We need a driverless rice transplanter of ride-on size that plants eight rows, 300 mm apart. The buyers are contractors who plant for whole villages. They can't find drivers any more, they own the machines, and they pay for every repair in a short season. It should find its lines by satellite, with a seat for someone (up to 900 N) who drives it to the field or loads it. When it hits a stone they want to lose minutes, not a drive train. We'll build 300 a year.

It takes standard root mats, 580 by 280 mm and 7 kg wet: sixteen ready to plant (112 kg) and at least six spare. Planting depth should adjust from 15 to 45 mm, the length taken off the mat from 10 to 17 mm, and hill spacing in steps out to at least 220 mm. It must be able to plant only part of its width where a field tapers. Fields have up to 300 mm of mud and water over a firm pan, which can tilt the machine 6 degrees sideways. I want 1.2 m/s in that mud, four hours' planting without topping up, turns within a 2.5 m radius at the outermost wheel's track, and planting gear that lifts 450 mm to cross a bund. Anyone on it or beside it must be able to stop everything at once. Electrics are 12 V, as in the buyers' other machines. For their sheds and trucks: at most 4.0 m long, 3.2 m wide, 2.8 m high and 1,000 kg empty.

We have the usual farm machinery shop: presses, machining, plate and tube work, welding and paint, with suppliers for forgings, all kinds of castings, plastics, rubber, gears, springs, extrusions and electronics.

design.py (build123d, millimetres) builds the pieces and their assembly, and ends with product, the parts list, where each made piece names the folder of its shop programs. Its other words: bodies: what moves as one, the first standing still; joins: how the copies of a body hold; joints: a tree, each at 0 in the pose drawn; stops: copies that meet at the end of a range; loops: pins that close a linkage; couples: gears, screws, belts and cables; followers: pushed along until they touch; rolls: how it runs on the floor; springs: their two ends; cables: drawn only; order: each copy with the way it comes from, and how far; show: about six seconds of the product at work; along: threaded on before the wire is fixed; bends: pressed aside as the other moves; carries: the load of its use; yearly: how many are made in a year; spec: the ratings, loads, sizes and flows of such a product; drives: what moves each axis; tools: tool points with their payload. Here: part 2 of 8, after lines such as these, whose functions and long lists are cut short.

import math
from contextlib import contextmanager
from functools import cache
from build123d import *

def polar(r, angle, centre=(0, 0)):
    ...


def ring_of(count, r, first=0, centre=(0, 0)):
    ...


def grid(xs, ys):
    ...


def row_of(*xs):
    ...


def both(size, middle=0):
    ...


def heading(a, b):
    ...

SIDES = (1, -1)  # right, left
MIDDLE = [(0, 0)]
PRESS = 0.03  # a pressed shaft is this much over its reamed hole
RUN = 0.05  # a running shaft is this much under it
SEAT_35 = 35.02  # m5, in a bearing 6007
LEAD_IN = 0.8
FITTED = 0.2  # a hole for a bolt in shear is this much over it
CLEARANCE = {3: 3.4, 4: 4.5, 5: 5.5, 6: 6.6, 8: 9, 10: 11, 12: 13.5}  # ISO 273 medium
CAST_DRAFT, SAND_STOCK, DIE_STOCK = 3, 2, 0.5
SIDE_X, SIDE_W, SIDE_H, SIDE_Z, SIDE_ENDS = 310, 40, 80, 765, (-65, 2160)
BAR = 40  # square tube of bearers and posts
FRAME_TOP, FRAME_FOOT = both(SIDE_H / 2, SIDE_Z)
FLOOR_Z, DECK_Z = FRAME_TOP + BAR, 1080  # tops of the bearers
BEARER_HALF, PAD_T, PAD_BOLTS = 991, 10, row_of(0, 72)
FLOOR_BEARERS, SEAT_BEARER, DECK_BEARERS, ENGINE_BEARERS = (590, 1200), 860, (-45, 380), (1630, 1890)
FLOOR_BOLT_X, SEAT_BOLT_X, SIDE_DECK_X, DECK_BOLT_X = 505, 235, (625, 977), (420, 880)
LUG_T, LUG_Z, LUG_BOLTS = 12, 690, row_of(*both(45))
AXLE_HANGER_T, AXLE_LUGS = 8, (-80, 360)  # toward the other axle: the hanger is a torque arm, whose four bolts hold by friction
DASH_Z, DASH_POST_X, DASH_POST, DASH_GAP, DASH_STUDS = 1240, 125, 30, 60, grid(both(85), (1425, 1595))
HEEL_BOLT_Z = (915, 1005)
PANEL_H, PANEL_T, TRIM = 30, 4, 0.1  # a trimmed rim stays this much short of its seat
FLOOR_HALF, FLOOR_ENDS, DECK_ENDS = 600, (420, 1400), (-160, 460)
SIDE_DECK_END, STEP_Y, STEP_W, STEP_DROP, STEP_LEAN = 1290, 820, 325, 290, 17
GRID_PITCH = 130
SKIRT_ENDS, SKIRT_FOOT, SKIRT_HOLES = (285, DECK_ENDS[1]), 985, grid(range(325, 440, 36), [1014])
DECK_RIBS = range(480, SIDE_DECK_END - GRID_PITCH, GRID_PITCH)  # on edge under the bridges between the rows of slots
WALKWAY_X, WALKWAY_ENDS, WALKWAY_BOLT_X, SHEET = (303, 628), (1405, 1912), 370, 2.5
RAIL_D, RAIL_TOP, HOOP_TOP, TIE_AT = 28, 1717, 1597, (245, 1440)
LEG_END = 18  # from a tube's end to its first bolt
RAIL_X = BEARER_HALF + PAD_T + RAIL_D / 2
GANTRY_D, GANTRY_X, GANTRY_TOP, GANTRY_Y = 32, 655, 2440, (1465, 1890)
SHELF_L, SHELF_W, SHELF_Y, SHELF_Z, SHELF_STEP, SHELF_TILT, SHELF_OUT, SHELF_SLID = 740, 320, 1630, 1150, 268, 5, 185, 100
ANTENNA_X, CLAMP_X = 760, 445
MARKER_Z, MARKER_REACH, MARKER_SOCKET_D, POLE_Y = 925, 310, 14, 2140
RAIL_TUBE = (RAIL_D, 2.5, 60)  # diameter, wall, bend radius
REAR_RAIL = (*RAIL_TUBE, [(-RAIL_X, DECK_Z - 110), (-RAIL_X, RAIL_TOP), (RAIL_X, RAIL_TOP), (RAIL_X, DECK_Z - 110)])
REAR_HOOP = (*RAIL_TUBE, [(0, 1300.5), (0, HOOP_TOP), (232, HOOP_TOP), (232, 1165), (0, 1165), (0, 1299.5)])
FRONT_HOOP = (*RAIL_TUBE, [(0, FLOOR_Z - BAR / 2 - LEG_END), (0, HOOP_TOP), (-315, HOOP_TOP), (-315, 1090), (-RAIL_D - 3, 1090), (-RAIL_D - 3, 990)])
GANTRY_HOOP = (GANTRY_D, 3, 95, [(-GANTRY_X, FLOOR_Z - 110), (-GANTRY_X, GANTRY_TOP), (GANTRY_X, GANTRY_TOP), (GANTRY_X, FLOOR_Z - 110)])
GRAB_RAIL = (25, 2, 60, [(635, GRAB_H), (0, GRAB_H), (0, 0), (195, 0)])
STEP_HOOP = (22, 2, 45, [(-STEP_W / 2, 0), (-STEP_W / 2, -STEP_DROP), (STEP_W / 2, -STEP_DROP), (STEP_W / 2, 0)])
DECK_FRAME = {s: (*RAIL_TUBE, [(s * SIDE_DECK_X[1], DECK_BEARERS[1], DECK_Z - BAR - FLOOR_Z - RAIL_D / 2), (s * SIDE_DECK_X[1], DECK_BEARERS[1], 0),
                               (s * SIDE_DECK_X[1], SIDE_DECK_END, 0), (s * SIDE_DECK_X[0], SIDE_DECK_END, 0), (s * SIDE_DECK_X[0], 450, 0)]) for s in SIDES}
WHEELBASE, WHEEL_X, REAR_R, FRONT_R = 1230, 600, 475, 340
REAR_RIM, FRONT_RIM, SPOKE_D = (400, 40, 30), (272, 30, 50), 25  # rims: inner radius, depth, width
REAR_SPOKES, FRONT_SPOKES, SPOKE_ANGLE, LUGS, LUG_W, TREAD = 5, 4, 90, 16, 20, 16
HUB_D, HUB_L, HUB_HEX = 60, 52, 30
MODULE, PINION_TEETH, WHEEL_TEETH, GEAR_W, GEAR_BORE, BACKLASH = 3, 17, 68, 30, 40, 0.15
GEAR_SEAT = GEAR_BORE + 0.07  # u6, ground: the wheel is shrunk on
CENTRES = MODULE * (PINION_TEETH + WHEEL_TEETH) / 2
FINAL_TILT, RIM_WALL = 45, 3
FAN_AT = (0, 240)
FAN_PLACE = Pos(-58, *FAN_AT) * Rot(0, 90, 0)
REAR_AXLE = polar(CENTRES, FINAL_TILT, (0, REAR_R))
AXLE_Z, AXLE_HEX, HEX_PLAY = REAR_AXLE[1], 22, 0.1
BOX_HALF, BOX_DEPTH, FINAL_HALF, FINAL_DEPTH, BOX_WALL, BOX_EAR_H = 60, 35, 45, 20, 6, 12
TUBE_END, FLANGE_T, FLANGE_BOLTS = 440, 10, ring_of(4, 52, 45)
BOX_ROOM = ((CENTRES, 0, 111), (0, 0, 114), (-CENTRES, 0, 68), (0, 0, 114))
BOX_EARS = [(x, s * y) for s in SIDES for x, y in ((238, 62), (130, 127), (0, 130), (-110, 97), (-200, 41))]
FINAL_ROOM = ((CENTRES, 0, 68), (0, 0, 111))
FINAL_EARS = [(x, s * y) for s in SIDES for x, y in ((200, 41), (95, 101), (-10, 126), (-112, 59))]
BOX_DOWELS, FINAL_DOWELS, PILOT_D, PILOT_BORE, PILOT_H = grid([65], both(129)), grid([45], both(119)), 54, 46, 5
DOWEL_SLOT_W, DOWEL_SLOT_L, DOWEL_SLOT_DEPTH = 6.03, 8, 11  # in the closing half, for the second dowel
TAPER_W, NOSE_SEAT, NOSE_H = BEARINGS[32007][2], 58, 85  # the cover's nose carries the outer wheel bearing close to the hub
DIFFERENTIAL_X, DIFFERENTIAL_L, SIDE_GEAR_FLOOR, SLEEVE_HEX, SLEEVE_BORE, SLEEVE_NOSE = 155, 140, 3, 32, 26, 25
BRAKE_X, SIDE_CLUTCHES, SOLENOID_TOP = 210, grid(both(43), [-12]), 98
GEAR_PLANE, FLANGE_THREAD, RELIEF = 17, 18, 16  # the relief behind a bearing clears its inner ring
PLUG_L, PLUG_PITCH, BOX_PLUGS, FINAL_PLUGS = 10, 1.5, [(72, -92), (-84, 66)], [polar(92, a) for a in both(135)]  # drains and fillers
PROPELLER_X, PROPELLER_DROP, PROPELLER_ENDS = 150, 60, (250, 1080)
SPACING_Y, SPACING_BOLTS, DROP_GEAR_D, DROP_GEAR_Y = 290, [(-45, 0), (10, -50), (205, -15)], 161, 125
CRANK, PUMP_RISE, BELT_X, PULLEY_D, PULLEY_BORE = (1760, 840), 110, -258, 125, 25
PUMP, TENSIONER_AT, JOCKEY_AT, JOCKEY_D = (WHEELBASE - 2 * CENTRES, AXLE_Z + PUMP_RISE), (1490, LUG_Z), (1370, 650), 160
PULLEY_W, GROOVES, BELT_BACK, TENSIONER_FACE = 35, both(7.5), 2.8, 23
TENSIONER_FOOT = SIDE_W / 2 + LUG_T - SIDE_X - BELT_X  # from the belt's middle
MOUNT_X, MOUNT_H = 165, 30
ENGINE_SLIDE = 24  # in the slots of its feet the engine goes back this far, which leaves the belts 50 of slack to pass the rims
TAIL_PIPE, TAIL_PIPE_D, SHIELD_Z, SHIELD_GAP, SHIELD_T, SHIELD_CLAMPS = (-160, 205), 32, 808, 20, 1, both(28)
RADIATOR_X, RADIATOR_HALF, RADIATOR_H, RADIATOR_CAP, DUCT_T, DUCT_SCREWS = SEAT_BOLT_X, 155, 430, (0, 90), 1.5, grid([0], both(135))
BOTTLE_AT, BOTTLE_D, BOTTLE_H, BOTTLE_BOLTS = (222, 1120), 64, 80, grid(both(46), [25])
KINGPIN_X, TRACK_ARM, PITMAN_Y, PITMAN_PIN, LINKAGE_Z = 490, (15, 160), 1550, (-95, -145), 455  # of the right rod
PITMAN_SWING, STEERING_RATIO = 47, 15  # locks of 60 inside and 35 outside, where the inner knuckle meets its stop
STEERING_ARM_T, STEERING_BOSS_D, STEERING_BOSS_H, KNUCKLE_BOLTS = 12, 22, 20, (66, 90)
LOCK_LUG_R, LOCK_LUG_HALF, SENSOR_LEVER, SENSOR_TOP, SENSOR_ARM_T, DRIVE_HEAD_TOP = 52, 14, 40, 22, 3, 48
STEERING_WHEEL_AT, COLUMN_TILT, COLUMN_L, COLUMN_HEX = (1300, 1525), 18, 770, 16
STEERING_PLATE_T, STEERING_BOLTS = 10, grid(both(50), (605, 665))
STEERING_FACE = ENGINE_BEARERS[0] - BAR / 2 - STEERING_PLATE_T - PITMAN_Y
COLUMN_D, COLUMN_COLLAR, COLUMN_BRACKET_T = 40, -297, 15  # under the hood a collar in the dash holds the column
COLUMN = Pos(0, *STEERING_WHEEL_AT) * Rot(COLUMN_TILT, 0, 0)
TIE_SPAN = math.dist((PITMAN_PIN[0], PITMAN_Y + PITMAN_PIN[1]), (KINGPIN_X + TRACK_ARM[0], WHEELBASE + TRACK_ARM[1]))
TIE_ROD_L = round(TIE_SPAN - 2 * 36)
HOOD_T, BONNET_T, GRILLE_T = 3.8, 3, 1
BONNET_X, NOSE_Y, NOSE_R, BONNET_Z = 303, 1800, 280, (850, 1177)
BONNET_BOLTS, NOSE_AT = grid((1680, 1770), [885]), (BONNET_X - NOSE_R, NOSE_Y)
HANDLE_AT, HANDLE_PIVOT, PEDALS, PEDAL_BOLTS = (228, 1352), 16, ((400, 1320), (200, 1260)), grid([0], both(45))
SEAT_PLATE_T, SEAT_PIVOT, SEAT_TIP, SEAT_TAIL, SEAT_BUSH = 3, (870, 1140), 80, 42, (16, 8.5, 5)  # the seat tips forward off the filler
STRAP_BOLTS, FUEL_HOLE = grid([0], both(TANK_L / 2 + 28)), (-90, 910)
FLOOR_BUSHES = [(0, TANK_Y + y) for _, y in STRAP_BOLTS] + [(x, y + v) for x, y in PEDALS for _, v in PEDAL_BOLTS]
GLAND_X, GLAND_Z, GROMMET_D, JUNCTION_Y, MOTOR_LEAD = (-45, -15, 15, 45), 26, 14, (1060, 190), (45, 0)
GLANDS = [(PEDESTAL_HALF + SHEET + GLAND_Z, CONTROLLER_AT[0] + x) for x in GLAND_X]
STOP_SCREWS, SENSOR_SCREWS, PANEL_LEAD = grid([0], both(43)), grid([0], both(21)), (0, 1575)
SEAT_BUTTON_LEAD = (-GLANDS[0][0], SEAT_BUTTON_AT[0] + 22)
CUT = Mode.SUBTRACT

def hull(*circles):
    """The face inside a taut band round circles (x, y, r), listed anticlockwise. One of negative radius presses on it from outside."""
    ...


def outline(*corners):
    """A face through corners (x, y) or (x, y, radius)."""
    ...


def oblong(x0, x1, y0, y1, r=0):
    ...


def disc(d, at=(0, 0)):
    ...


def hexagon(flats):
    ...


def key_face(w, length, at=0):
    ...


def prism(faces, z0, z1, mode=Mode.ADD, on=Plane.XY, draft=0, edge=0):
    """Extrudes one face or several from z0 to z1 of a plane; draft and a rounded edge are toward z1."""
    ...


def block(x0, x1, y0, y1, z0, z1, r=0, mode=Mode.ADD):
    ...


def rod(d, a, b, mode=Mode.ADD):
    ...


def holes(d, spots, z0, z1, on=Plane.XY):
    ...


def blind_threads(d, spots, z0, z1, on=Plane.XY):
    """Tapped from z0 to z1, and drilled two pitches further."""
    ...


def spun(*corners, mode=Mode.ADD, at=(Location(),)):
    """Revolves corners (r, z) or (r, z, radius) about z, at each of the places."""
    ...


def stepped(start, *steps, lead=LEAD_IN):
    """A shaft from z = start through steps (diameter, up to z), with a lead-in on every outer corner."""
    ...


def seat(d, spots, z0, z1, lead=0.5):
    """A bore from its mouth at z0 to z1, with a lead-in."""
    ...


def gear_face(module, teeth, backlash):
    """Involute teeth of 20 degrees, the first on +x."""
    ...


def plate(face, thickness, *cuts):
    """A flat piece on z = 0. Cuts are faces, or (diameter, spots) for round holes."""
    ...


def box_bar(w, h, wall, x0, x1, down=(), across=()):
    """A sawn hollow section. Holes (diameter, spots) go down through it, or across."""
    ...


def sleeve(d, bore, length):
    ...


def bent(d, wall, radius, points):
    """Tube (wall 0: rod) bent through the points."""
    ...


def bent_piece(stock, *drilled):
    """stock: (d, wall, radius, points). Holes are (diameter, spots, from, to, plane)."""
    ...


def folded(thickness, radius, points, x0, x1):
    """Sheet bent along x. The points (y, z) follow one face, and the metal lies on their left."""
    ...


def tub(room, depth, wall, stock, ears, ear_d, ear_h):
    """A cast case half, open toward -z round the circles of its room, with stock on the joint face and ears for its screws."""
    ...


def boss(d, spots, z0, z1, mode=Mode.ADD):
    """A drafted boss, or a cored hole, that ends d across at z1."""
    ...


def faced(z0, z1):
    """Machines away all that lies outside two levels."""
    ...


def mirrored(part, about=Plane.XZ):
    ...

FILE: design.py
# ---------------------------------------------------------------- decks
@cache
def bead(r, length):
    """The top of a capsule along y."""
    with BuildPart() as capsule:
        spun((0, -r), (r, -r, r - 1), (r, length + r, r - 1), (0, length + r), at=[Rot(-90, 0, 0) * Rot(0, 0, 90)])
        split(bisect_by=Plane.XY.offset(r - 4))
    return capsule.part


def panel_form(half, ends, wells, beads, inset, foot=0):
    """A thermoformed deck, solid, less inset all over: skirt, anti-slip beads (x, y0, y1), and wells that reach down to the bearers."""
    top, lean = PANEL_H - inset, math.tan(math.radians(5))
    side = inset + foot * lean
    with BuildPart() as form:
        prism(oblong(side - half, half - side, ends[0] + side, ends[1] - side, 50 - side), foot, top, draft=5, edge=16 - inset)
        for x, y0, y1 in beads:
            add(Pos(x, y0, PANEL_H - 38.5) * bead(40 - inset, y1 - y0))
        low, spread = PANEL_T - inset, inset * math.tan(math.radians(22.5))
        spun((0, low), (20 + spread, low, 4 + inset), (20 + spread + top - low, top, 10 - inset), (58, top), (58, top + 9), (0, top + 9), mode=CUT, at=[Pos(*p) for p in wells])
    return form.part


def floor_form(inset, foot=0):
    wells = grid(both(FLOOR_BOLT_X), FLOOR_BEARERS) + grid(both(SEAT_BOLT_X), (FLOOR_BEARERS[0], SEAT_BEARER))
    beads = [(s * x, 690, 1110) for s in SIDES for x in (350, 410, 470, 530)] + [(s * x, 950, 1110) for s in SIDES for x in (40, 120, 200, 280)]
    return panel_form(FLOOR_HALF, FLOOR_ENDS, wells, beads, inset, foot)


def rear_deck_form(inset, foot=0):
    wells = [(s * x, y) for s in SIDES for x in DECK_BOLT_X for y in DECK_BEARERS]
    return panel_form(BEARER_HALF - 1, DECK_ENDS, wells, [(x, 40, 295) for x in range(-900, 901, 120)], inset, foot)


def shell_of(form, thickness):
    with BuildPart() as shell:
        add(form(0))
        add(form(thickness, -5), mode=CUT)
        split(bisect_by=Plane.XY.offset(TRIM))
    return shell.part


def make_floor():
    with BuildPart() as floor:
        add(shell_of(floor_form, PANEL_T))
        holes(CLEARANCE[8], grid(both(FLOOR_BOLT_X), FLOOR_BEARERS) + grid(both(SEAT_BOLT_X), (FLOOR_BEARERS[0], SEAT_BEARER)), 0, PANEL_H)
        holes(SEAT_BUSH[0] + 1, FLOOR_BUSHES, 0, PANEL_H)
        holes(GROMMET_D, [FUEL_HOLE, *PEDALS, *GLANDS, SEAT_BUTTON_LEAD], 0, PANEL_H)
    return floor.part


def make_rear_deck():
    with BuildPart() as deck:
        add(shell_of(rear_deck_form, PANEL_T))
        holes(CLEARANCE[8], [(s * x, y) for s in SIDES for x in DECK_BOLT_X for y in DECK_BEARERS], 0, PANEL_H)
    return deck.part


def make_heel_board():
    return plate(oblong(*both(FLOOR_HALF), 885, 1035, 10), 1.5, (CLEARANCE[8], grid(both(SIDE_X), HEEL_BOLT_Z)))


def make_deck_skirt():
    return plate(oblong(*SKIRT_ENDS, SKIRT_FOOT, DECK_Z - 2, 8), 3, (CLEARANCE[8], SKIRT_HOLES))


def make_right_deck_frame():
    return bent_piece(DECK_FRAME[1], (CLEARANCE[8], grid(SIDE_DECK_X, FLOOR_BEARERS), -RAIL_D, RAIL_D))


def make_left_deck_frame():
    return mirrored(make_right_deck_frame(), Plane.YZ)


def make_deck_grid():
    half = (SIDE_DECK_X[1] - SIDE_DECK_X[0]) / 2
    slots = [Pos(x, y + GRID_PITCH / 2) * key_face(22, 100) for x in range(-135, 136, 54) for y in DECK_RIBS]
    return plate(outline((-half - 12, 450, 5), (half + 12, 450, 5), (half + 12, SIDE_DECK_END + 12, 72), (-half - 12, SIDE_DECK_END + 12, 72)), 2, slots,
                 (CLEARANCE[8], grid(both(half), FLOOR_BEARERS)))


def make_deck_rib():
    """Coped to lie on both tubes of the deck's frame."""
    half, r = (SIDE_DECK_X[1] - SIDE_DECK_X[0]) / 2, RAIL_D / 2
    end = [(half - 9, r), (half - 9, 0), (half - r - 0.2, 0), (half - r - 0.2, r - 25, 3)]
    return plate(outline(*end, *((-x, *rest) for x, *rest in end[::-1])), 4, [hull((x, 0, r), (x, -r, r)) for x in both(half)])


def make_step():
    return bent_piece(STEP_HOOP)


def make_deck_gusset():
    return plate(outline((0, 0), (560, 0), (560, -12), (200, -95, 30), (0, -95, 8)), 3)


def walkway(side):
    """x runs along the machine. The inner flange carries the bonnet's side."""
    ends = sorted(-side * y for y in WALKWAY_ENDS)
    with BuildPart() as piece:
        folded(SHEET, 3, [(WALKWAY_X[0], 60), (WALKWAY_X[0], 0), (WALKWAY_X[1], 0), (WALKWAY_X[1], PANEL_H)], *ends)
        holes(CLEARANCE[8], [(-side * y, WALKWAY_BOLT_X) for y in GANTRY_Y], 0, SHEET)
        holes(CLEARANCE[6], [(-side * y, z - FLOOR_Z) for y, z in BONNET_BOLTS], -WALKWAY_X[0] - 5, -WALKWAY_X[0], Plane.XZ)
    return piece.part


def make_right_walkway():
    return walkway(1)


def make_left_walkway():
    return walkway(-1)


# ---------------------------------------------------------------- rails, gantry and racks
def make_rear_rail():
    return bent_piece(REAR_RAIL, (CLEARANCE[8], [(DECK_Z - BAR / 2 - x, 0) for x, _ in PAD_BOLTS], *both(RAIL_X + RAIL_D), Plane.YZ))


def leg_plug(bore):
    with BuildPart() as plug:  # the bolts clamp through this, and don't flatten the tube
        stepped(-LEG_END, (bore - 0.3, PAD_BOLTS[1][0] + 10))
        holes(CLEARANCE[8], [(0, z) for z, _ in PAD_BOLTS], *both(bore), Plane.YZ)
    return plug.part


def make_rail_plug():
    return leg_plug(RAIL_D - 2 * RAIL_TUBE[1])


def make_gantry_plug():
    return leg_plug(GANTRY_D - 2 * GANTRY_HOOP[1])


def make_rear_hoop():
    return bent_piece(REAR_HOOP)


def make_front_hoop():
    return bent_piece(FRONT_HOOP, (CLEARANCE[8], [(0, FLOOR_Z - BAR / 2 + x) for x, _ in PAD_BOLTS], *both(RAIL_D)))


def make_hoop_tie():
    return plate(oblong(-42, 42, -52, 52, 8), 4, (5, STOP_SCREWS))


def make_gantry_hoop():
    through_legs = (*both(GANTRY_X + GANTRY_D), Plane.YZ)
    return bent_piece(GANTRY_HOOP, (CLEARANCE[8], [(FLOOR_Z - BAR / 2 - x, 0) for x, _ in PAD_BOLTS], *through_legs), (10.2, row_of(MARKER_Z), *through_legs))


def make_rail_gusset():
    """In the angle where a grab rail crosses a leg of the gantry."""
    return plate(outline((-GANTRY_D / 2, 8), (-5, 8), (-5, 19), (-10, 25), (-GANTRY_D / 2, 25)) - disc(GANTRY_D), 4)


def make_shelf_gusset():
    return plate(outline((-8, 0), (-8, -40), (8, -40), (40, -4), (40, 0)), 8)  # under the root of a shelf arm


def make_grab_rail():
    return bent_piece(GRAB_RAIL, (CLEARANCE[8], [(0, 155)], -20, 20))


def make_shelf_arm():
    return box_bar(16, 16, 1.5, -14, 300, down=[(3.8, row_of(SHELF_OUT))])


def shelf_form():
    with BuildPart() as form:
        prism(oblong(*both(SHELF_W / 2), *both(SHELF_L / 2), 24), 38, 0, draft=4, edge=6)
    return form.part


def make_shelf():
    """A flat floor with drain slots, a rim that is stepped up along its middle, and grips at the ends."""
    arms = [y - GANTRY_D / 2 - 8 - SHELF_Y for y in GANTRY_Y]
    with BuildPart() as shelf:
        add(shelf_form())
        prism(oblong(*both(SHELF_W / 2 - 3), *both(SHELF_L / 2 - 3), 21), 38, 3, CUT, draft=4, edge=3)
        prism([outline((s * 130, 40), (s * 150, 28), (s * 270, 28), (s * 290, 40)) for s in SIDES], -SHELF_W, SHELF_W, CUT, Plane.YZ)
        prism(outline((-80, 40), (-60, 24), (60, 24), (80, 40)), -SHELF_L, SHELF_L, CUT, Plane.XZ)
        prism([Pos(x, y) * key_face(36, 130) for x in (-105, -45, 45, 105) for y in (-255, -85, 85, 255)], 0, 3, CUT)
        holes(5.5, [(0, y - slid) for y in arms for slid in (0, SHELF_SLID)], 0, 3)
    return shelf.part


def make_antenna_bar():
    return box_bar(60, 20, 2, *both(-ANTENNA_X - 30), down=[(17, row_of(*both(ANTENNA_X))), (CLEARANCE[6], grid(both(CLAMP_X), both(GANTRY_D / 2 + 3)))])


def make_antenna_spacer():
    return sleeve(25, 17, 16)


def make_u_bolt():
    leg = GANTRY_D / 2 + 3
    return bent_piece((6, 0, leg, [(-leg, 55), (-leg, -leg), (leg, -leg), (leg, 55)]))


def make_leg_bracket():
    """Carries the beacon or the radar."""
    return plate(outline((5, -22), (60, -35, 10), (145, -35, 20), (145, 35, 20), (60, 35, 10), (5, 22)) - disc(GANTRY_D), 4, (CLEARANCE[6], row_of(55, 95, 135)))


def make_marker_arm():
    with BuildPart() as arm:
        rod(10, (-GANTRY_D / 2, 0, 0), (MARKER_REACH + 12, 0, 0))
    return arm.part


def make_marker_socket():
    return sleeve(MARKER_SOCKET_D, 6.2, 56)


def make_marker_rod():
    return plate(disc(6), 440)


def make_centre_pole():
    with BuildPart() as pole:
        prism(disc(16), 0, 880)
        blind_threads(10, MIDDLE, 0, 20)
    return pole.part


def make_pole_tip():
    with BuildPart() as tip:
        spun((8, -30), (11, -30), (11, 120, 8), (0, 120), (0, 0), (8, 0))
    return tip.part


# ---------------------------------------------------------------- wheels
def make_wheel_hub():
    with BuildPart() as hub:
        stepped(-HUB_L / 2, (HUB_D, HUB_L / 2))
        prism(hexagon(HUB_HEX + HEX_PLAY), -HUB_L, HUB_L, CUT)
    return hub.part


def rim_band(inner, depth, width, wall=0, mode=Mode.ADD):
    spun(*((inner + depth / 2 + u * (depth / 2 - wall), v * (width / 2 - wall), 4 - wall) for u, v in ((-1, -1), (1, -1), (1, 1), (-1, 1))), mode=mode)


def rim(size):
    with BuildPart() as piece:
        rim_band(*size)
        rim_band(*size, RIM_WALL, CUT)
    return piece.part


def make_rear_rim():
    return rim(REAR_RIM)


def make_front_rim():
    return rim(FRONT_RIM)


def make_rear_spoke():
    return sleeve(SPOKE_D, SPOKE_D - 6, REAR_RIM[0] - HUB_D / 2 - 0.2)


def make_front_spoke():
    return sleeve(SPOKE_D, SPOKE_D - 6, FRONT_RIM[0] - HUB_D / 2 - 0.3)


def make_wheel_star():
    corners = [c for k in range(REAR_SPOKES) for c in ((*polar(250, 72 * k - 4), 5), (*polar(250, 72 * k + 4), 5), (*polar(125, 72 * k + 36), 130))]
    return plate(outline(*corners), 5, disc(HUB_D + 0.4))


def make_wheel_disc():
    return plate(disc(220), 5, disc(HUB_D + 0.4))


def make_disc_ring():
    with BuildPart() as ring:
        Torus(98, 6)
    return ring.part


def tyre(size, radius, width, lug_span):
    """Solid rubber vulcanised round three sides of the rim, with drafted lugs on both flanks."""
    inner, crown, side = size[0], size[0] + size[1] + TREAD, size[2] / 2
    flank = [(inner + 5, side + 6), (crown - 18, width / 2, 10), (crown, side, 6)]
    with BuildPart() as piece:
        spun(*flank, *((r, -z, *corner) for r, z, *corner in flank[::-1]))
        for s in SIDES:
            prism([Rot(0, 0, 360 * k / LUGS) * oblong(inner + 10, radius, *both(-LUG_W / 2)) for k in range(LUGS)], 0, s * lug_span / 2, draft=3)
        rim_band(*size, mode=CUT)
    return piece.part


def make_rear_tyre():
    return tyre(REAR_RIM, REAR_R, 54, 120)


def make_front_tyre():
    return tyre(FRONT_RIM, FRONT_R, 76, 110)


# ---------------------------------------------------------------- transmission and axles
def gear_case(room, ears, depth, half, shafts, bolts, plugs):
    with BuildPart() as casting:
        boss(78, shafts, depth / 2, half + SAND_STOCK)
        for k in range(len(bolts)):
            if k % 4 < 2:
                prism(hull((*bolts[k], 14), (*bolts[k + 2], 14)), depth / 2, half + SAND_STOCK, draft=CAST_DRAFT)
        tub(room, depth, BOX_WALL, SAND_STOCK, ears, 18, BOX_EAR_H)
        boss(55, shafts, depth, depth + 12, CUT)
        if plugs:
            boss(24, plugs, depth + 1, depth + PLUG_L)
    return casting.part


def flange_spots(*xs, first=45):
    return [at for x in xs for at in ring_of(4, 52, first, (x, 0))]


def box_casting(*ports):
    return gear_case(BOX_ROOM, BOX_EARS + BOX_DOWELS, BOX_DEPTH, BOX_HALF, row_of(-CENTRES, 0, CENTRES), flange_spots(*ports), BOX_PLUGS * (0 in ports))


def final_casting(inner):
    """The inner half has pads for the axle tube's flange, the cover a ribbed nose round the wheel shaft."""
    back = FINAL_DEPTH + BOX_WALL
    with BuildPart() as ribs:
        prism([Rot(0, 0, angle) * oblong(34, 106, -4.5, 4.5) for angle in range(60, 360, 60)], back - 3, NOSE_H - 12, draft=2)
        spun((0, back - 3), (104, back - 3), (104, back - 1), (39, NOSE_H - 14), (0, NOSE_H - 14), mode=Mode.INTERSECT)
    with BuildPart() as casting:
        add(gear_case(FINAL_ROOM, FINAL_EARS + FINAL_DOWELS, FINAL_DEPTH, FINAL_HALF, row_of(0, CENTRES), flange_spots(CENTRES, first=0) * inner, FINAL_PLUGS * (not inner)))
        if not inner:
            boss(76, MIDDLE, FINAL_DEPTH + 1, NOSE_H + SAND_STOCK)
            add(ribs.part)
            boss(52, MIDDLE, FINAL_DEPTH, NOSE_SEAT + TAPER_W - SAND_STOCK, CUT)
    return casting.part


def dowel_slot(dowels):
    """Points at the first dowel, which places the closing half; the second only keeps it from turning."""
    x, y = dowels[1]
    return Pos(x, 0) * key_face(DOWEL_SLOT_W, DOWEL_SLOT_L, y)


def box_half(ports, ear_hole):
    with BuildPart() as half:
        add(box_casting(*ports))
        faced(0, BOX_HALF)
        seat(62, row_of(-CENTRES, 0, CENTRES), BOX_DEPTH, BOX_DEPTH + 14)  # bearings 6007
        holes(52, row_of(-CENTRES, 0, CENTRES), BOX_DEPTH, BOX_DEPTH + RELIEF)
        holes(52, row_of(*ports), BOX_DEPTH, BOX_HALF)
        holes(ear_hole, BOX_EARS, 0, BOX_EAR_H)
        holes(6, BOX_DOWELS, 0, BOX_EAR_H)
        blind_threads(10, flange_spots(*ports), BOX_HALF, BOX_HALF - FLANGE_THREAD)
    return half.part


def make_left_gear_case():
    with BuildPart() as half:
        add(box_half((-CENTRES, CENTRES), 8))
        prism(dowel_slot(BOX_DOWELS), 0, DOWEL_SLOT_DEPTH, CUT)
    return half.part


def make_right_gear_case():
    with BuildPart() as half:
        add(box_half((0, CENTRES), CLEARANCE[8]))
        holes(12, BOX_PLUGS, 0, BOX_HALF)
    return half.part


def final_half(inner):
    shoulder = (FINAL_DEPTH if inner else NOSE_SEAT) + TAPER_W
    with BuildPart() as half:
        add(final_casting(inner))
        faced(0, FINAL_HALF if inner else NOSE_H)
        seat(62, row_of(CENTRES), FINAL_DEPTH, FINAL_DEPTH + 14)  # bearing 6007
        seat(62, MIDDLE, FINAL_DEPTH, shoulder)  # cup of a bearing 32007
        holes(52, row_of(CENTRES), FINAL_DEPTH, FINAL_HALF if inner else FINAL_DEPTH + RELIEF)
        holes(52, MIDDLE, FINAL_DEPTH, shoulder + 2 if inner else NOSE_H)  # seal 35 x 52
        holes(8 if inner else CLEARANCE[8], FINAL_EARS, 0, BOX_EAR_H)
        holes(6, FINAL_DOWELS, 0, BOX_EAR_H)
        if inner:
            blind_threads(10, flange_spots(CENTRES, first=0), FINAL_HALF, FINAL_HALF - FLANGE_THREAD)
        else:
            holes(90, row_of(CENTRES), FINAL_HALF, NOSE_H)  # the pinion's boss is faced
    return half.part


def make_final_case():
    return final_half(True)


def make_final_cover():
    with BuildPart() as cover:
        add(final_half(False))
        holes(12, FINAL_PLUGS, 0, FINAL_HALF)
        prism(dowel_slot(FINAL_DOWELS), 0, DOWEL_SLOT_DEPTH, CUT)
    return cover.part


def make_wheel_gear():
    with BuildPart() as gear:
        prism(gear_face(MODULE, WHEEL_TEETH, BACKLASH), *both(-GEAR_W / 2))
        Hole(GEAR_BORE / 2)
        block(0, GEAR_BORE / 2 + 3.3, -6, 6, *both(GEAR_W), mode=CUT)  # keyway DIN 6885, 12 x 8
        holes(40, ring_of(6, 61, 30), *both(GEAR_W))
    return gear.part


def key_seat(z):
    prism(key_face(12, 28, z), GEAR_BORE / 2 - 5, GEAR_BORE, CUT, Plane.YZ)


def make_long_pinion():
    with BuildPart() as pinion:
        stepped(-BOX_DEPTH - 14, (SEAT_35, -BOX_DEPTH), (GEAR_SEAT, BOX_DEPTH), (SEAT_35, BOX_DEPTH + 14))
        prism(gear_face(MODULE, PINION_TEETH, BACKLASH), *both(-GEAR_W / 2, GEAR_PLANE))
        key_seat(-GEAR_PLANE)
        prism(hexagon(AXLE_HEX + HEX_PLAY), -BOX_HALF, BOX_HALF, CUT)
    return pinion.part


def make_axle_sleeve():
    """Carries the wheel gear, and drives the differential's cage by its hexagon nose. The left front shaft turns freely inside."""
    with BuildPart() as piece:
        stepped(-BOX_DEPTH - 14, (SEAT_35, -BOX_DEPTH), (GEAR_SEAT, BOX_DEPTH), (SEAT_35, BOX_HALF + SLEEVE_NOSE))
        prism(disc(40) - hexagon(SLEEVE_HEX), BOX_HALF, BOX_HALF + SLEEVE_NOSE, CUT)
        key_seat(GEAR_PLANE)
        Hole(SLEEVE_BORE / 2)
    return piece.part


def make_final_pinion():
    with BuildPart() as pinion:
        stepped(-FINAL_DEPTH - 14, (SEAT_35, -FINAL_DEPTH), (GEAR_BORE, FINAL_DEPTH), (SEAT_35, FINAL_DEPTH + 14))
        prism(gear_face(MODULE, PINION_TEETH, BACKLASH), *both(-GEAR_W / 2 - 1))
        prism(hexagon(AXLE_HEX + HEX_PLAY), -BOX_HALF, BOX_HALF, CUT)
    return pinion.part


def make_wheel_shaft():
    shoulder = WHEEL_X - HUB_L / 2 - TUBE_END - FINAL_HALF
    end = shoulder + HUB_L - 2
    with BuildPart() as shaft:
        stepped(1 - FINAL_DEPTH - TAPER_W, (SEAT_35, -FINAL_DEPTH), (GEAR_SEAT, GEAR_W / 2), (44, NOSE_SEAT), (SEAT_35, end))
        prism(disc(40) - hexagon(HUB_HEX), shoulder, end, CUT)
        key_seat(0)
        blind_threads(12, MIDDLE, end, end - 24)
    return shaft.part


def make_axle_tube():
    return sleeve(60, 52, TUBE_END - BOX_HALF - 2 * FLANGE_T)


def make_short_axle_tube():
    return sleeve(60, 52, TUBE_END - BOX_HALF - DIFFERENTIAL_L - 2 * FLANGE_T)


def make_pilot_ring():
    """Sits in a port of a gear case, and centres the axle tube's flange."""
    with BuildPart() as ring:
        stepped(-6, (52 + 2 * PRESS, 0), (PILOT_D, PILOT_H))
        Hole(PILOT_BORE / 2)
    return ring.part


def make_axle_flange():
    return plate(oblong(-52, 52, -52, 52, 15), FLANGE_T, disc(PILOT_D + 0.25), (CLEARANCE[10], FLANGE_BOLTS))


def hanger_bolts():
    return [(lug + x, LUG_Z - AXLE_Z) for lug in AXLE_LUGS for x, _ in LUG_BOLTS]


def make_axle_hanger():
    (near, rise), (far, _) = min(hanger_bolts()), max(hanger_bolts())
    shape = outline((-40, -46, 30), (40, -46, 30), (125, rise - 38, 80), (far + 22, rise - 20, 15), (far + 22, rise + 20, 15), (100, rise + 52, 200),
                    (near - 22, rise + 24, 15), (near - 22, rise - 22, 15))
    return plate(shape, AXLE_HANGER_T, disc(60.4), (12 + FITTED, hanger_bolts()))


def front_shaft(side):
    return plate(hexagon(AXLE_HEX), KINGPIN_X - 18.5 - side * DIFFERENTIAL_X - SIDE_GEAR_FLOOR)


def make_right_front_shaft():
    return front_shaft(1)


def make_left_front_shaft():
    return front_shaft(-1)


def make_half_shaft():
    return plate(hexagon(AXLE_HEX), TUBE_END + FINAL_HALF + FINAL_DEPTH + 14 - 20.5)

def make_propeller_shaft():
    return plate(hexagon(AXLE_HEX), PROPELLER_ENDS[1] - PROPELLER_ENDS[0] - 0.5)


def journal(d, z0, z1, at=Location(), room=False):
    """The turning part of a bought unit, with a collar that keeps it in; or its room in the case."""
    gap, middle = 0.1 * room, (z0 + z1) / 2
    r = d / 2 + gap
    spun((0, z0 - gap), (r, z0 - gap), (r, middle - 3 - gap), (r + 3, middle - 3 - gap), (r + 3, middle + 3 + gap), (r, middle + 3 + gap), (r, z1 + gap), (0, z1 + gap),
         mode=CUT if room else Mode.ADD, at=[at])


def socket(d, z0, z1, flats, floor, play=HEX_PLAY):
    """A journal with a hexagon socket from its floor to z1."""
    with BuildPart() as piece:
        journal(d, z0, z1)
        prism(hexagon(flats + play), floor, z1, CUT)
    return piece.part


def port_flange():
    prism(oblong(-52, 52, -52, 52, 15), 0, FLANGE_T)
    prism(disc(52 - RUN), -4, 60)
    holes(CLEARANCE[10], FLANGE_BOLTS, 0, FLANGE_T)


def port_shaft():
    with BuildPart() as shaft:
        journal(30, -8, 120)
        prism(hexagon(AXLE_HEX), -80, -8)
    return shaft.part


def make_hydrostat():
    """x to the rear, y up, z away from the gear case."""
    with BuildPart() as case:
        port_flange()
        block(-62, 62, -62, PUMP_RISE + 62, 55, 172, 14)
        prism([disc(96), disc(84, (0, PUMP_RISE))], 60, 178)
        prism(oblong(-38, 38, PUMP_RISE - 30, PUMP_RISE + 42, 16), 8, 60)  # lift pump
        journal(30, -8, 120, room=True)
        journal(PULLEY_BORE, 75, 180, Pos(0, PUMP_RISE), room=True)
        holes(PUMP_RISE + 1, grid([0], (0, PUMP_RISE)), 74, 101)
        holes(14.2, [(PUMP_RISE - 20, 113)], 45, 62, Plane.YZ)  # swash trunnion
        holes(6, grid(both(45, PUMP_RISE - 20), [113]), 46, 62, Plane.YZ)
    return case.part


def make_hydrostat_output():
    with BuildPart() as shaft:
        add(port_shaft())
        prism(disc(PUMP_RISE - 0.2), 75, 100)  # cylinder barrel
    return shaft.part


def pulley_shaft(z0, z1, end, rotor, *levels):
    with BuildPart() as shaft:
        prism(disc(rotor), *levels)
        journal(PULLEY_BORE, z0, z1)
        stepped(z1 - 5, (PULLEY_BORE, end))
        prism(key_face(8, 22, end - PULLEY_W / 2), PULLEY_BORE / 2 - 4, PULLEY_BORE, CUT, Plane.YZ)
    return shaft.part


def make_hydrostat_input():
    return pulley_shaft(75, 180, -BELT_X - BOX_HALF + PULLEY_W / 2, PUMP_RISE - 0.2, 75, 100)


def make_swash_servo():
    with BuildPart() as case:
        prism(oblong(-55, 55, -32, 32, 10), 0, 5)
        block(-34, 34, -32, 32, 2, 62, 8)
        rod(40, (0, 0, 38), (0, -95, 38))
        holes(CLEARANCE[6], row_of(*both(45)), 0, 5)
        journal(14, 0, 30, room=True)
    return case.part


def make_swash_servo_shaft():
    with BuildPart() as shaft:
        journal(14, 0, 30)
        prism(disc(14), -16, 0)
    return shaft.part


def make_transfer_gearbox():
    """x forward, y up, z away from the gear case."""
    middle = PROPELLER_X - BOX_HALF
    with BuildPart() as case:
        port_flange()
        block(-62, 55, -PROPELLER_DROP - 35, 55, middle - 40, middle + 48, 14)
        prism(disc(120), middle, middle + 80, edge=10)  # wet brake and its coil
        rod(18, (0, 50, BRAKE_X - BOX_HALF), (0, 76, BRAKE_X - BOX_HALF))  # the coil's socket
        journal(30, -8, 120, room=True)
        journal(44, -30, 65, Pos(0, -PROPELLER_DROP, middle) * Rot(0, -90, 0), room=True)
        holes(78, MIDDLE, middle - 9, middle + 9)
    return case.part


def make_transfer_input():
    with BuildPart() as shaft:
        add(port_shaft())
        prism(disc(73), *both(-6, PROPELLER_X - BOX_HALF))
    return shaft.part


def make_transfer_output():
    return socket(44, -30, 65, AXLE_HEX, WHEELBASE - CENTRES - PROPELLER_ENDS[1])


def make_differential():
    """x forward, y up, z away from the gear case."""
    middle = DIFFERENTIAL_X - BOX_HALF
    with BuildPart() as case:
        port_flange()
        spun((0, FLANGE_T), (38, FLANGE_T), (38, 54), (62, 54, 8), (62, DIFFERENTIAL_L), (0, DIFFERENTIAL_L))
        pilot(DIFFERENTIAL_L, DIFFERENTIAL_L + PILOT_H)
        rod(32, (0, 50, middle), (0, SOLENOID_TOP, middle))  # solenoid of the lock
        journal(46, 1, 60, room=True)
        holes(38, MIDDLE, -4, 1)
        holes(88, MIDDLE, *both(37, middle))
        holes(30, MIDDLE, middle, DIFFERENTIAL_L)
        holes(10, FLANGE_BOLTS, DIFFERENTIAL_L - FLANGE_THREAD, DIFFERENTIAL_L)
    return case.part


def make_differential_cage():
    middle = DIFFERENTIAL_X - BOX_HALF
    with BuildPart() as cage:
        journal(46, 1, 60)
        prism(disc(86), *both(-36, middle))
        for turn in (Location(), Rot(180, 0, 0)):
            journal(44, 1, 32, Pos(0, 0, middle) * turn, room=True)
        holes(SLEEVE_BORE + 2, MIDDLE, 0, DIFFERENTIAL_L)
        prism(hexagon(SLEEVE_HEX + HEX_PLAY), 0, SLEEVE_NOSE + 1, CUT)
    return cage.part


def make_side_gear():
    return socket(44, 1, 32, AXLE_HEX, SIDE_GEAR_FLOOR)


def make_rear_gearbox():
    nose = SPACING_Y - REAR_AXLE[0]
    with BuildPart() as case:
        prism(oblong(-62, nose - 20, -75, 62, 30), -BOX_HALF, BOX_HALF, on=Plane.YZ)
        prism(hull((0, 0, 87), (PROPELLER_X, -PROPELLER_DROP, 87)), -nose, -95, on=Plane.XZ, edge=12)
        prism([disc(32, at) for at in SIDE_CLUTCHES], 50, SOLENOID_TOP, edge=3)  # their solenoids
        for s in SIDES:
            pilot(s * BOX_HALF, s * (BOX_HALF + PILOT_H), Plane.YZ)
            journal(44, 4, BOX_HALF, Rot(0, 90 * s, 0), room=True)
            holes(10, FLANGE_BOLTS, s * BOX_HALF, s * (BOX_HALF - 18), Plane.YZ)
        journal(44, 105, nose, Pos(PROPELLER_X, 0, -PROPELLER_DROP) * Rot(-90, 0, 0), room=True)
        journal(20, 22.5, 142, Rot(-90, 0, 0), room=True)
        holes(DROP_GEAR_D + 2, [(0, 0), (PROPELLER_X, -PROPELLER_DROP)], *both(11, -DROP_GEAR_Y), Plane.XZ)
        holes(10, SPACING_BOLTS, -nose, 18 - nose, Plane.XZ)
    return case.part


def make_rear_input():
    with BuildPart() as shaft:
        add(socket(44, 105, SPACING_Y - REAR_AXLE[0], AXLE_HEX, PROPELLER_ENDS[0] - REAR_AXLE[0]))
        prism(disc(DROP_GEAR_D), *both(-10, DROP_GEAR_Y))
    return shaft.part


def make_rear_pinion():
    with BuildPart() as shaft:
        journal(20, 22.5, 142)
        prism(disc(DROP_GEAR_D), *both(-10, DROP_GEAR_Y))
    return shaft.part


def make_rear_output():
    return socket(44, 4, BOX_HALF, AXLE_HEX, 20)


def inner_lock():
    """How far the inner knuckle has turned at the end of the pitman arm's swing."""
    pin = polar(math.hypot(*PITMAN_PIN), heading((0, 0), PITMAN_PIN) + PITMAN_SWING, (-KINGPIN_X, PITMAN_Y - WHEELBASE))
    arm, reach = math.hypot(*TRACK_ARM), math.hypot(*pin)
    return heading((0, 0), TRACK_ARM) - heading((0, 0), pin) + math.degrees(math.acos((reach**2 + arm**2 - TIE_SPAN**2) / (2 * reach * arm)))


def lock_lug(section, start, angle):
    """Sweeps a section (r, z) round the kingpin."""
    revolve(Rot(0, 0, start) * (Plane.XZ * section), Axis.Z, angle)


def pilot(z0, z1, on=Plane.XY):
    """The spigot on which an axle tube's flange centres."""
    prism(disc(PILOT_D) - disc(PILOT_BORE), z0, z1, on=on, edge=LEAD_IN)


def make_drive_head():
    """Top of a kingpin drive: x outward, z up the kingpin. Two lugs reach down beside the knuckle as its lock stops."""
    inner, lug = TUBE_END - KINGPIN_X, outline((40, -30), (LOCK_LUG_R, -52), (LOCK_LUG_R, -82), (43, -82), (43, -61), (40, -61))
    with BuildPart() as head:
        prism(oblong(-52, 52, -52, 52, 15), inner, inner + 18, on=Plane.YZ)
        pilot(inner, inner - PILOT_H, Plane.YZ)
        spun((0, -62), (42, -62), (42, DRIVE_HEAD_TOP, 14), (0, DRIVE_HEAD_TOP))
        rod(76, (inner + 5, 0, 0), (0, 0, 0))
        for middle in both(inner_lock() + 2 * LOCK_LUG_HALF, 180):
            lock_lug(lug, middle - LOCK_LUG_HALF, 2 * LOCK_LUG_HALF)
        journal(56, -160, -60)
        journal(44, 12, -inner, Rot(0, -90, 0), room=True)
        journal(22, FRONT_R - AXLE_Z + 18.5, 20, room=True)
        holes(10, FLANGE_BOLTS, inner, inner + 18, Plane.YZ)
        holes(5, [at[::-1] for at in SENSOR_SCREWS], DRIVE_HEAD_TOP - 12, DRIVE_HEAD_TOP)
    return head.part


def make_drive_input():
    return socket(44, 12, KINGPIN_X - TUBE_END, AXLE_HEX, 18)


def make_kingpin_shaft():
    with BuildPart() as shaft:
        journal(22, FRONT_R - AXLE_Z + 18.5, 20)
    return shaft.part


def make_knuckle():
    hub, pad = FRONT_R - AXLE_Z, LINKAGE_Z - AXLE_Z
    with BuildPart() as knuckle:
        spun((0, hub), (41, hub), (41, -62.1, 4), (0, -62.1))
        spun((0, -48), (78, -48, 22), (78, 46, 22), (36, 52), (34, 76), (0, 76), at=[Pos(0, 0, hub) * Rot(0, 90, 0)])
        prism(oblong(-16, 16, *both(KNUCKLE_BOLTS[1] + 12), 12), pad - 20, pad)
        lock_lug(outline((39, -66), (LOCK_LUG_R, -66), (LOCK_LUG_R, -84), (39, -104)), 180 - LOCK_LUG_HALF, 2 * LOCK_LUG_HALF)
        journal(56, -160, -60, room=True)
        holes(22.4, MIDDLE, hub, -150)
        journal(35, -30, 78, Pos(0, 0, hub) * Rot(0, 90, 0), room=True)
        holes(10, [(0, s * y) for s in SIDES for y in KNUCKLE_BOLTS], pad - 20, pad)
    return knuckle.part


def make_stub_axle():
    shoulder = WHEEL_X - HUB_L / 2 - KINGPIN_X
    with BuildPart() as axle:
        journal(35, -30, 78)
        prism(disc(35), 70, shoulder)
        prism(hexagon(HUB_HEX), shoulder, shoulder + HUB_L - 2)
        holes(12, MIDDLE, shoulder + HUB_L - 26, shoulder + HUB_L)
    return axle.part


# ---------------------------------------------------------------- engine
def make_engine():
    """Three cylinders in line along x, about its crankshaft."""
    foot = FRAME_FOOT + MOUNT_H - CRANK[1]
    feet = grid(both(MOUNT_X), [y - CRANK[0] for y in ENGINE_BEARERS])
    with BuildPart() as engine:
        block(-150, 130, -85, 85, -150, -40, 20)  # sump
        block(-190, 150, -100, 100, -70, 100, 16)  # crankcase
        block(-160, 140, -72, 72, 80, 290, 12)  # cylinders and head
        block(-145, 125, -52, 52, 270, 350, 24)  # rocker cover
        rod(36, (0, 28, 330), (0, 28, 368))  # oil filler
        rod(8, (138, 82, 80), (138, 82, 350))  # dipstick
        rod(24, (135, 82, 358), (141, 82, 358))
        rod(216, (-232, 0, 0), (-185, 0, 0))  # flywheel housing
        rod(110, (-120, 128, 235), (110, 128, 235))  # silencer
        bent(TAIL_PIPE_D, 0, 35, [(-110, 128, 235), (TAIL_PIPE[0], 128, 235), (*TAIL_PIPE, 150), (*TAIL_PIPE, -200)])
        for x in (-90, 0, 90):
            rod(34, (x, -95, 235), (x, 110, 235))  # inlet and exhaust ports
        rod(40, (-115, -90, 235), (115, -90, 235))  # inlet manifold
        rod(100, (20, 135, 110), (135, 135, 110))  # alternator
        rod(76, (-140, 130, 50), (0, 130, 50))  # starter
        block(-70, 50, -112, -60, 90, 180, 8)  # injection pump with its stop solenoid
        block(-122, -62, -112, -60, 115, 175, 8)  # actuator of the governor
        prism([oblong(*both(20, x), -150, 145 + ENGINE_SLIDE, 12) for x in both(MOUNT_X)], foot, foot + 10)
        prism([oblong(*both(30, x), *both(80)) for x in (-150, 135)], foot, -40)
        prism([hull((x, y, CLEARANCE[10] / 2), (x, y + ENGINE_SLIDE, CLEARANCE[10] / 2)) for x, y in feet], foot, foot + 10, CUT)
        journal(PULLEY_BORE, 170, 235, Rot(0, -90, 0), room=True)
        holes(204, MIDDLE, -227, -193, Plane.YZ)
    return engine.part


def make_crankshaft():
    return pulley_shaft(170, 235, -BELT_X + PULLEY_W / 2, 200, 195, 225)


def make_engine_mount():
    with BuildPart() as mount:
        prism(disc(40), 0, MOUNT_H)
        holes(10, MIDDLE, 0, 12)
        holes(10, MIDDLE, MOUNT_H - 12, MOUNT_H)
    return mount.part


def make_shield_saddle():
    return box_bar(60, SHIELD_GAP, 2, *both(-42), down=[(CLEARANCE[6], grid(SHIELD_CLAMPS, both(TAIL_PIPE_D / 2 + 3)))])


def make_heat_shield():
    """Bright sheet between tail pipe and bonnet, with air on both sides. x runs up the pipe."""
    wing = polar(75, -40, (34, 0))
    with BuildPart() as shield:
        folded(SHIELD_T, 2, [(-wing[0], wing[1]), (-34, 0), (34, 0), wing], -42, 320)
        holes(CLEARANCE[6], grid(SHIELD_CLAMPS, both(TAIL_PIPE_D / 2 + 3)), 0, SHIELD_T)
    return shield.part


def make_pulley():  # two SPA grooves, ISO 4183
    r, half = PULLEY_D / 2 + BELT_BACK, PULLEY_W / 2
    grooves = [corner for z in GROOVES for corner in ((r, z + 6.4), (r - 14, z + 2.2), (r - 14, z - 2.2), (r, z - 6.4))]
    with BuildPart() as pulley:
        spun((PULLEY_BORE / 2, half), (r, half), *grooves, (r, -half), (PULLEY_BORE / 2, -half))
        block(0, PULLEY_BORE / 2 + 3.3, -4, 4, -half, half, mode=CUT)
    return pulley.part


def make_drive_belt():
    """In the side view. The jockey lifts its slack lower run."""
    path = hull((*PUMP, PULLEY_D / 2), (*JOCKEY_AT, -JOCKEY_D / 2 - BELT_BACK), (*CRANK, PULLEY_D / 2)).outer_wire()
    across = Plane(path @ 0, x_dir=(0, 0, 1), z_dir=-(path % 0))
    with BuildPart() as belt:
        sweep(across * outline((-6.4, -BELT_BACK), (6.4, -BELT_BACK), (3.4, 10 - BELT_BACK), (-3.4, 10 - BELT_BACK)), path)
    return belt.part


def make_tensioner():
    """In the side view, about its jockey."""
    pivot = [a - b for a, b in zip(TENSIONER_AT, JOCKEY_AT)]
    with BuildPart() as arm:
        prism(disc(64, pivot), TENSIONER_FOOT, TENSIONER_FACE)
        prism(hull((0, 0, 14), (*pivot, 24)), TENSIONER_FACE - 5, TENSIONER_FACE)
        journal(17, -17, 19)
        holes(CLEARANCE[12], [pivot], TENSIONER_FOOT, TENSIONER_FACE)
    return arm.part


def make_jockey():
    with BuildPart() as roller:
        Cylinder(JOCKEY_D / 2, PULLEY_W - 1)
        journal(17, -17, 19, room=True)
    return roller.part


def make_radiator():
    with BuildPart() as radiator:
        block(-18, 18, *both(RADIATOR_HALF - 1), 30, RADIATOR_H - 30)
        for z in (0, RADIATOR_H - 45):
            block(-24, 24, *both(RADIATOR_HALF), z, z + 45, 8)
        prism(disc(270, FAN_AT) - disc(262, FAN_AT), -62, -18, on=Plane.YZ)  # shroud
        prism(oblong(*both(133), *both(6, FAN_AT[1])), -62, -58, on=Plane.YZ)
        prism(disc(70, FAN_AT), -62, -44, on=Plane.YZ)  # motor
        journal(10, 0, 14, FAN_PLACE, room=True)
        prism(disc(36, RADIATOR_CAP), RADIATOR_H - 5, RADIATOR_H + 22)
        holes(5, DUCT_SCREWS, RADIATOR_H - 11, RADIATOR_H)
        holes(8, grid([0], [y - CRANK[0] for y in ENGINE_BEARERS]), 0, 18)
    return radiator.part


def make_reserve_bottle():
    """Stands on its origin, with its lug toward the toe board."""
    r = BOTTLE_D / 2
    with BuildPart() as bottle:
        spun((0, 0), (r, 0, 10), (r, 44, 12), (13, 64), (13, 68), (16, 68), (16, BOTTLE_H, 2), (0, BOTTLE_H))
        prism(hull(*((*at, 10) for at in BOTTLE_BOLTS)), 3 - r, -2 - r, on=Plane.XZ)
        holes(CLEARANCE[6], BOTTLE_BOLTS, 0, -BOTTLE_D, Plane.XZ)
    return bottle.part


def make_radiator_duct():
    """Shuts the gap between core and grille at both ends and on top, so that the fan draws outside air."""
    half, foot, centre = RADIATOR_HALF + 0.3, FRAME_TOP + 3 - FRAME_FOOT, (NOSE_AT[0] - RADIATOR_X, NOSE_Y - CRANK[0])
    edge = [polar(NOSE_R - BONNET_T - GRILLE_T - 1.5, angle, centre) for angle in (0, 10, 20, 26)]
    with BuildPart() as duct:
        folded(DUCT_T, 2, [(-half, RADIATOR_H - 255), (-half, RADIATOR_H), (half, RADIATOR_H), (half, foot)], -14, edge[0][0])
        prism(outline(*edge[:3], (edge[3][0], edge[2][1] + 10), (edge[3][0], 2 * half), (edge[0][0], 2 * half)), 0, RADIATOR_H + 2, CUT)
        prism(hull((*RADIATOR_CAP, 21), (-30, RADIATOR_CAP[1], 21)), RADIATOR_H, RADIATOR_H + 2, CUT)
        holes(CLEARANCE[5], DUCT_SCREWS, RADIATOR_H, RADIATOR_H + 2)
    return duct.part


def make_fan():
    with BuildPart() as fan:
        journal(10, 0, 14)
        stepped(12, (10, 15), (80, 36))
        with Locations([Rot(0, 0, 60 * k) * Pos(80, 0, 25) * Rot(25, 0, 0) for k in range(6)]):
            Box(92, 42, 2)
    return fan.part


# ---------------------------------------------------------------- steering
def make_steering_gearbox():
    """About the pitman shaft, at the height of the linkage."""
    column = Pos(0, -PITMAN_Y, -LINKAGE_Z) * COLUMN
    with BuildPart() as case:
        block(-68, 68, -62, STEERING_FACE, 130, 280, 10)
        spun((0, 20), (24, 20), (40, 135), (0, 135))
        spun((0, -COLUMN_L - 90), (44, -COLUMN_L - 90), (44, -COLUMN_L + 30, 8), (28, -COLUMN_L + 30), (28, -COLUMN_L + 70), (0, -COLUMN_L + 70), at=[column])
        holes(40, MIDDLE, 30 - COLUMN_L, 70 - COLUMN_L, Plane(column))
        journal(28, -COLUMN_L - 60, 30 - COLUMN_L, column, room=True)
        journal(32, 15, 275, room=True)
        holes(10, [(x, z - LINKAGE_Z) for x, z in STEERING_BOLTS], -STEERING_FACE, 18 - STEERING_FACE, Plane.XZ)
        rod(8, point(column, 0, 0, 52 - COLUMN_L), point(column, 30, 0, 52 - COLUMN_L), CUT)
    return case.part


def make_steering_input():
    return socket(28, -COLUMN_L - 60, 30 - COLUMN_L, COLUMN_HEX, -COLUMN_L)


def make_pitman_shaft():
    with BuildPart() as shaft:
        journal(32, 15, 275)
        prism(disc(32), 12, 15)
        prism(hexagon(25), 1, 12)
        holes(12, MIDDLE, 0, 25)
    return shaft.part


def make_pitman_arm():
    x, y = PITMAN_PIN
    return plate(hull((0, 0, 30), (x, y, 20), (-x, y, 20)), STEERING_ARM_T, hexagon(25.2), (STEERING_BOSS_D + 0.4, grid(both(x), [y])),
                 outline((0, -38, 10), (x + 32, y + 12, 10), (-x - 32, y + 12, 10)))


def make_track_arm():
    return plate(hull((0, KNUCKLE_BOLTS[0], 15), (*TRACK_ARM, 20), (0, KNUCKLE_BOLTS[1], 18)), STEERING_ARM_T, (10 + FITTED, grid([0], KNUCKLE_BOLTS)),
                 (STEERING_BOSS_D + 0.4, [TRACK_ARM]))


def make_steering_boss():
    return sleeve(STEERING_BOSS_D, 10, STEERING_BOSS_H)


def make_sensor_arm():
    """From the knuckle's rear pad up over the drive head, where its slot takes the pin on the angle sensor's lever."""
    top, leg = AXLE_Z + DRIVE_HEAD_TOP + SENSOR_TOP + 8 - LINKAGE_Z, -KNUCKLE_BOLTS[1] - 22
    with BuildPart() as arm:
        folded(SENSOR_ARM_T, 3, [(12 - SENSOR_LEVER, top), (leg, top), (leg, 0), (12 - KNUCKLE_BOLTS[0], 0)], -12, 12)
        holes(CLEARANCE[10], [(0, -y) for y in KNUCKLE_BOLTS], 0, SENSOR_ARM_T)
        prism(key_face(5.2, 11, -SENSOR_LEVER), top - SENSOR_ARM_T, top, CUT)
    return arm.part


def make_tie_rod():
    with BuildPart() as bar:
        prism(disc(20), *both(-TIE_ROD_L / 2))
        for s in SIDES:
            blind_threads(12, MIDDLE, s * TIE_ROD_L / 2, s * (TIE_ROD_L / 2 - 24))
    return bar.part


def make_rod_end():
    with BuildPart() as end:
        spun((6, -7.9), (9, -7.9), (10, -6), (16, -6), (16, 6), (10, 6), (9, 7.9), (6, 7.9))
        rod(12, (13, 0, 0), (54, 0, 0))
    return end.part


def make_steering_plate():
    return plate(outline((-100, FRAME_FOOT - 10, 5), (-100, FRAME_FOOT - BAR, 5), (-68, 587, 12), (68, 587, 12), (100, FRAME_FOOT - BAR, 5), (100, FRAME_FOOT - 10, 5)),
                 STEERING_PLATE_T, (10 + FITTED, STEERING_BOLTS))


def make_column_tube():
    return sleeve(COLUMN_D, COLUMN_D - 6, COLUMN_L - 170)


def make_column_bracket():
    with BuildPart() as collar:
        prism(oblong(*both(DASH_GAP), -32, 32, 4), *both(-COLUMN_BRACKET_T / 2))
        Hole(COLUMN_D / 2 + 0.25)
        holes(13, [MOTOR_LEAD], *both(COLUMN_BRACKET_T))
        holes(8, MIDDLE, 0, 32, Plane.XZ)
    return collar.part


def make_column_shaft():
    with BuildPart() as shaft:
        prism(hexagon(COLUMN_HEX), 0, COLUMN_L - 41)
        blind_threads(8, MIDDLE, COLUMN_L - 41, COLUMN_L - 61)
    return shaft.part


def make_steering_motor():
    with BuildPart() as case:
        spun((20, -165), (28, -165), (28, -140), (82, -140, 10), (82, -82, 10), (0, -82), (0, -140), (20, -140))
        journal(60, -138, -82, room=True)
        holes(24, MIDDLE, -141, -130)
        rod(8, (0, 0, -153), (30, 0, -153), CUT)
    return case.part


def make_steering_rotor():
    with BuildPart() as rotor:
        journal(60, -138, -82)
        prism(disc(34), -82, -66)
        prism(hexagon(COLUMN_HEX + HEX_PLAY), -138, -66, CUT)
        holes(8, [(0, -74)], -17, 0, Plane.XZ)
    return rotor.part


def make_steering_wheel():
    with BuildPart() as wheel:
        spun((161, -14, 12), (189, -14, 12), (189, 14, 12), (161, 14, 12))
        spun((0, -66), (38, -66), (46, -40, 8), (0, -40))
        for angle in (-20, 200, 270):
            rod(20, (*polar(28, angle), -54), (*polar(172, angle), -1))
        prism(hexagon(COLUMN_HEX + HEX_PLAY), -80, -30, CUT)
    return wheel.part
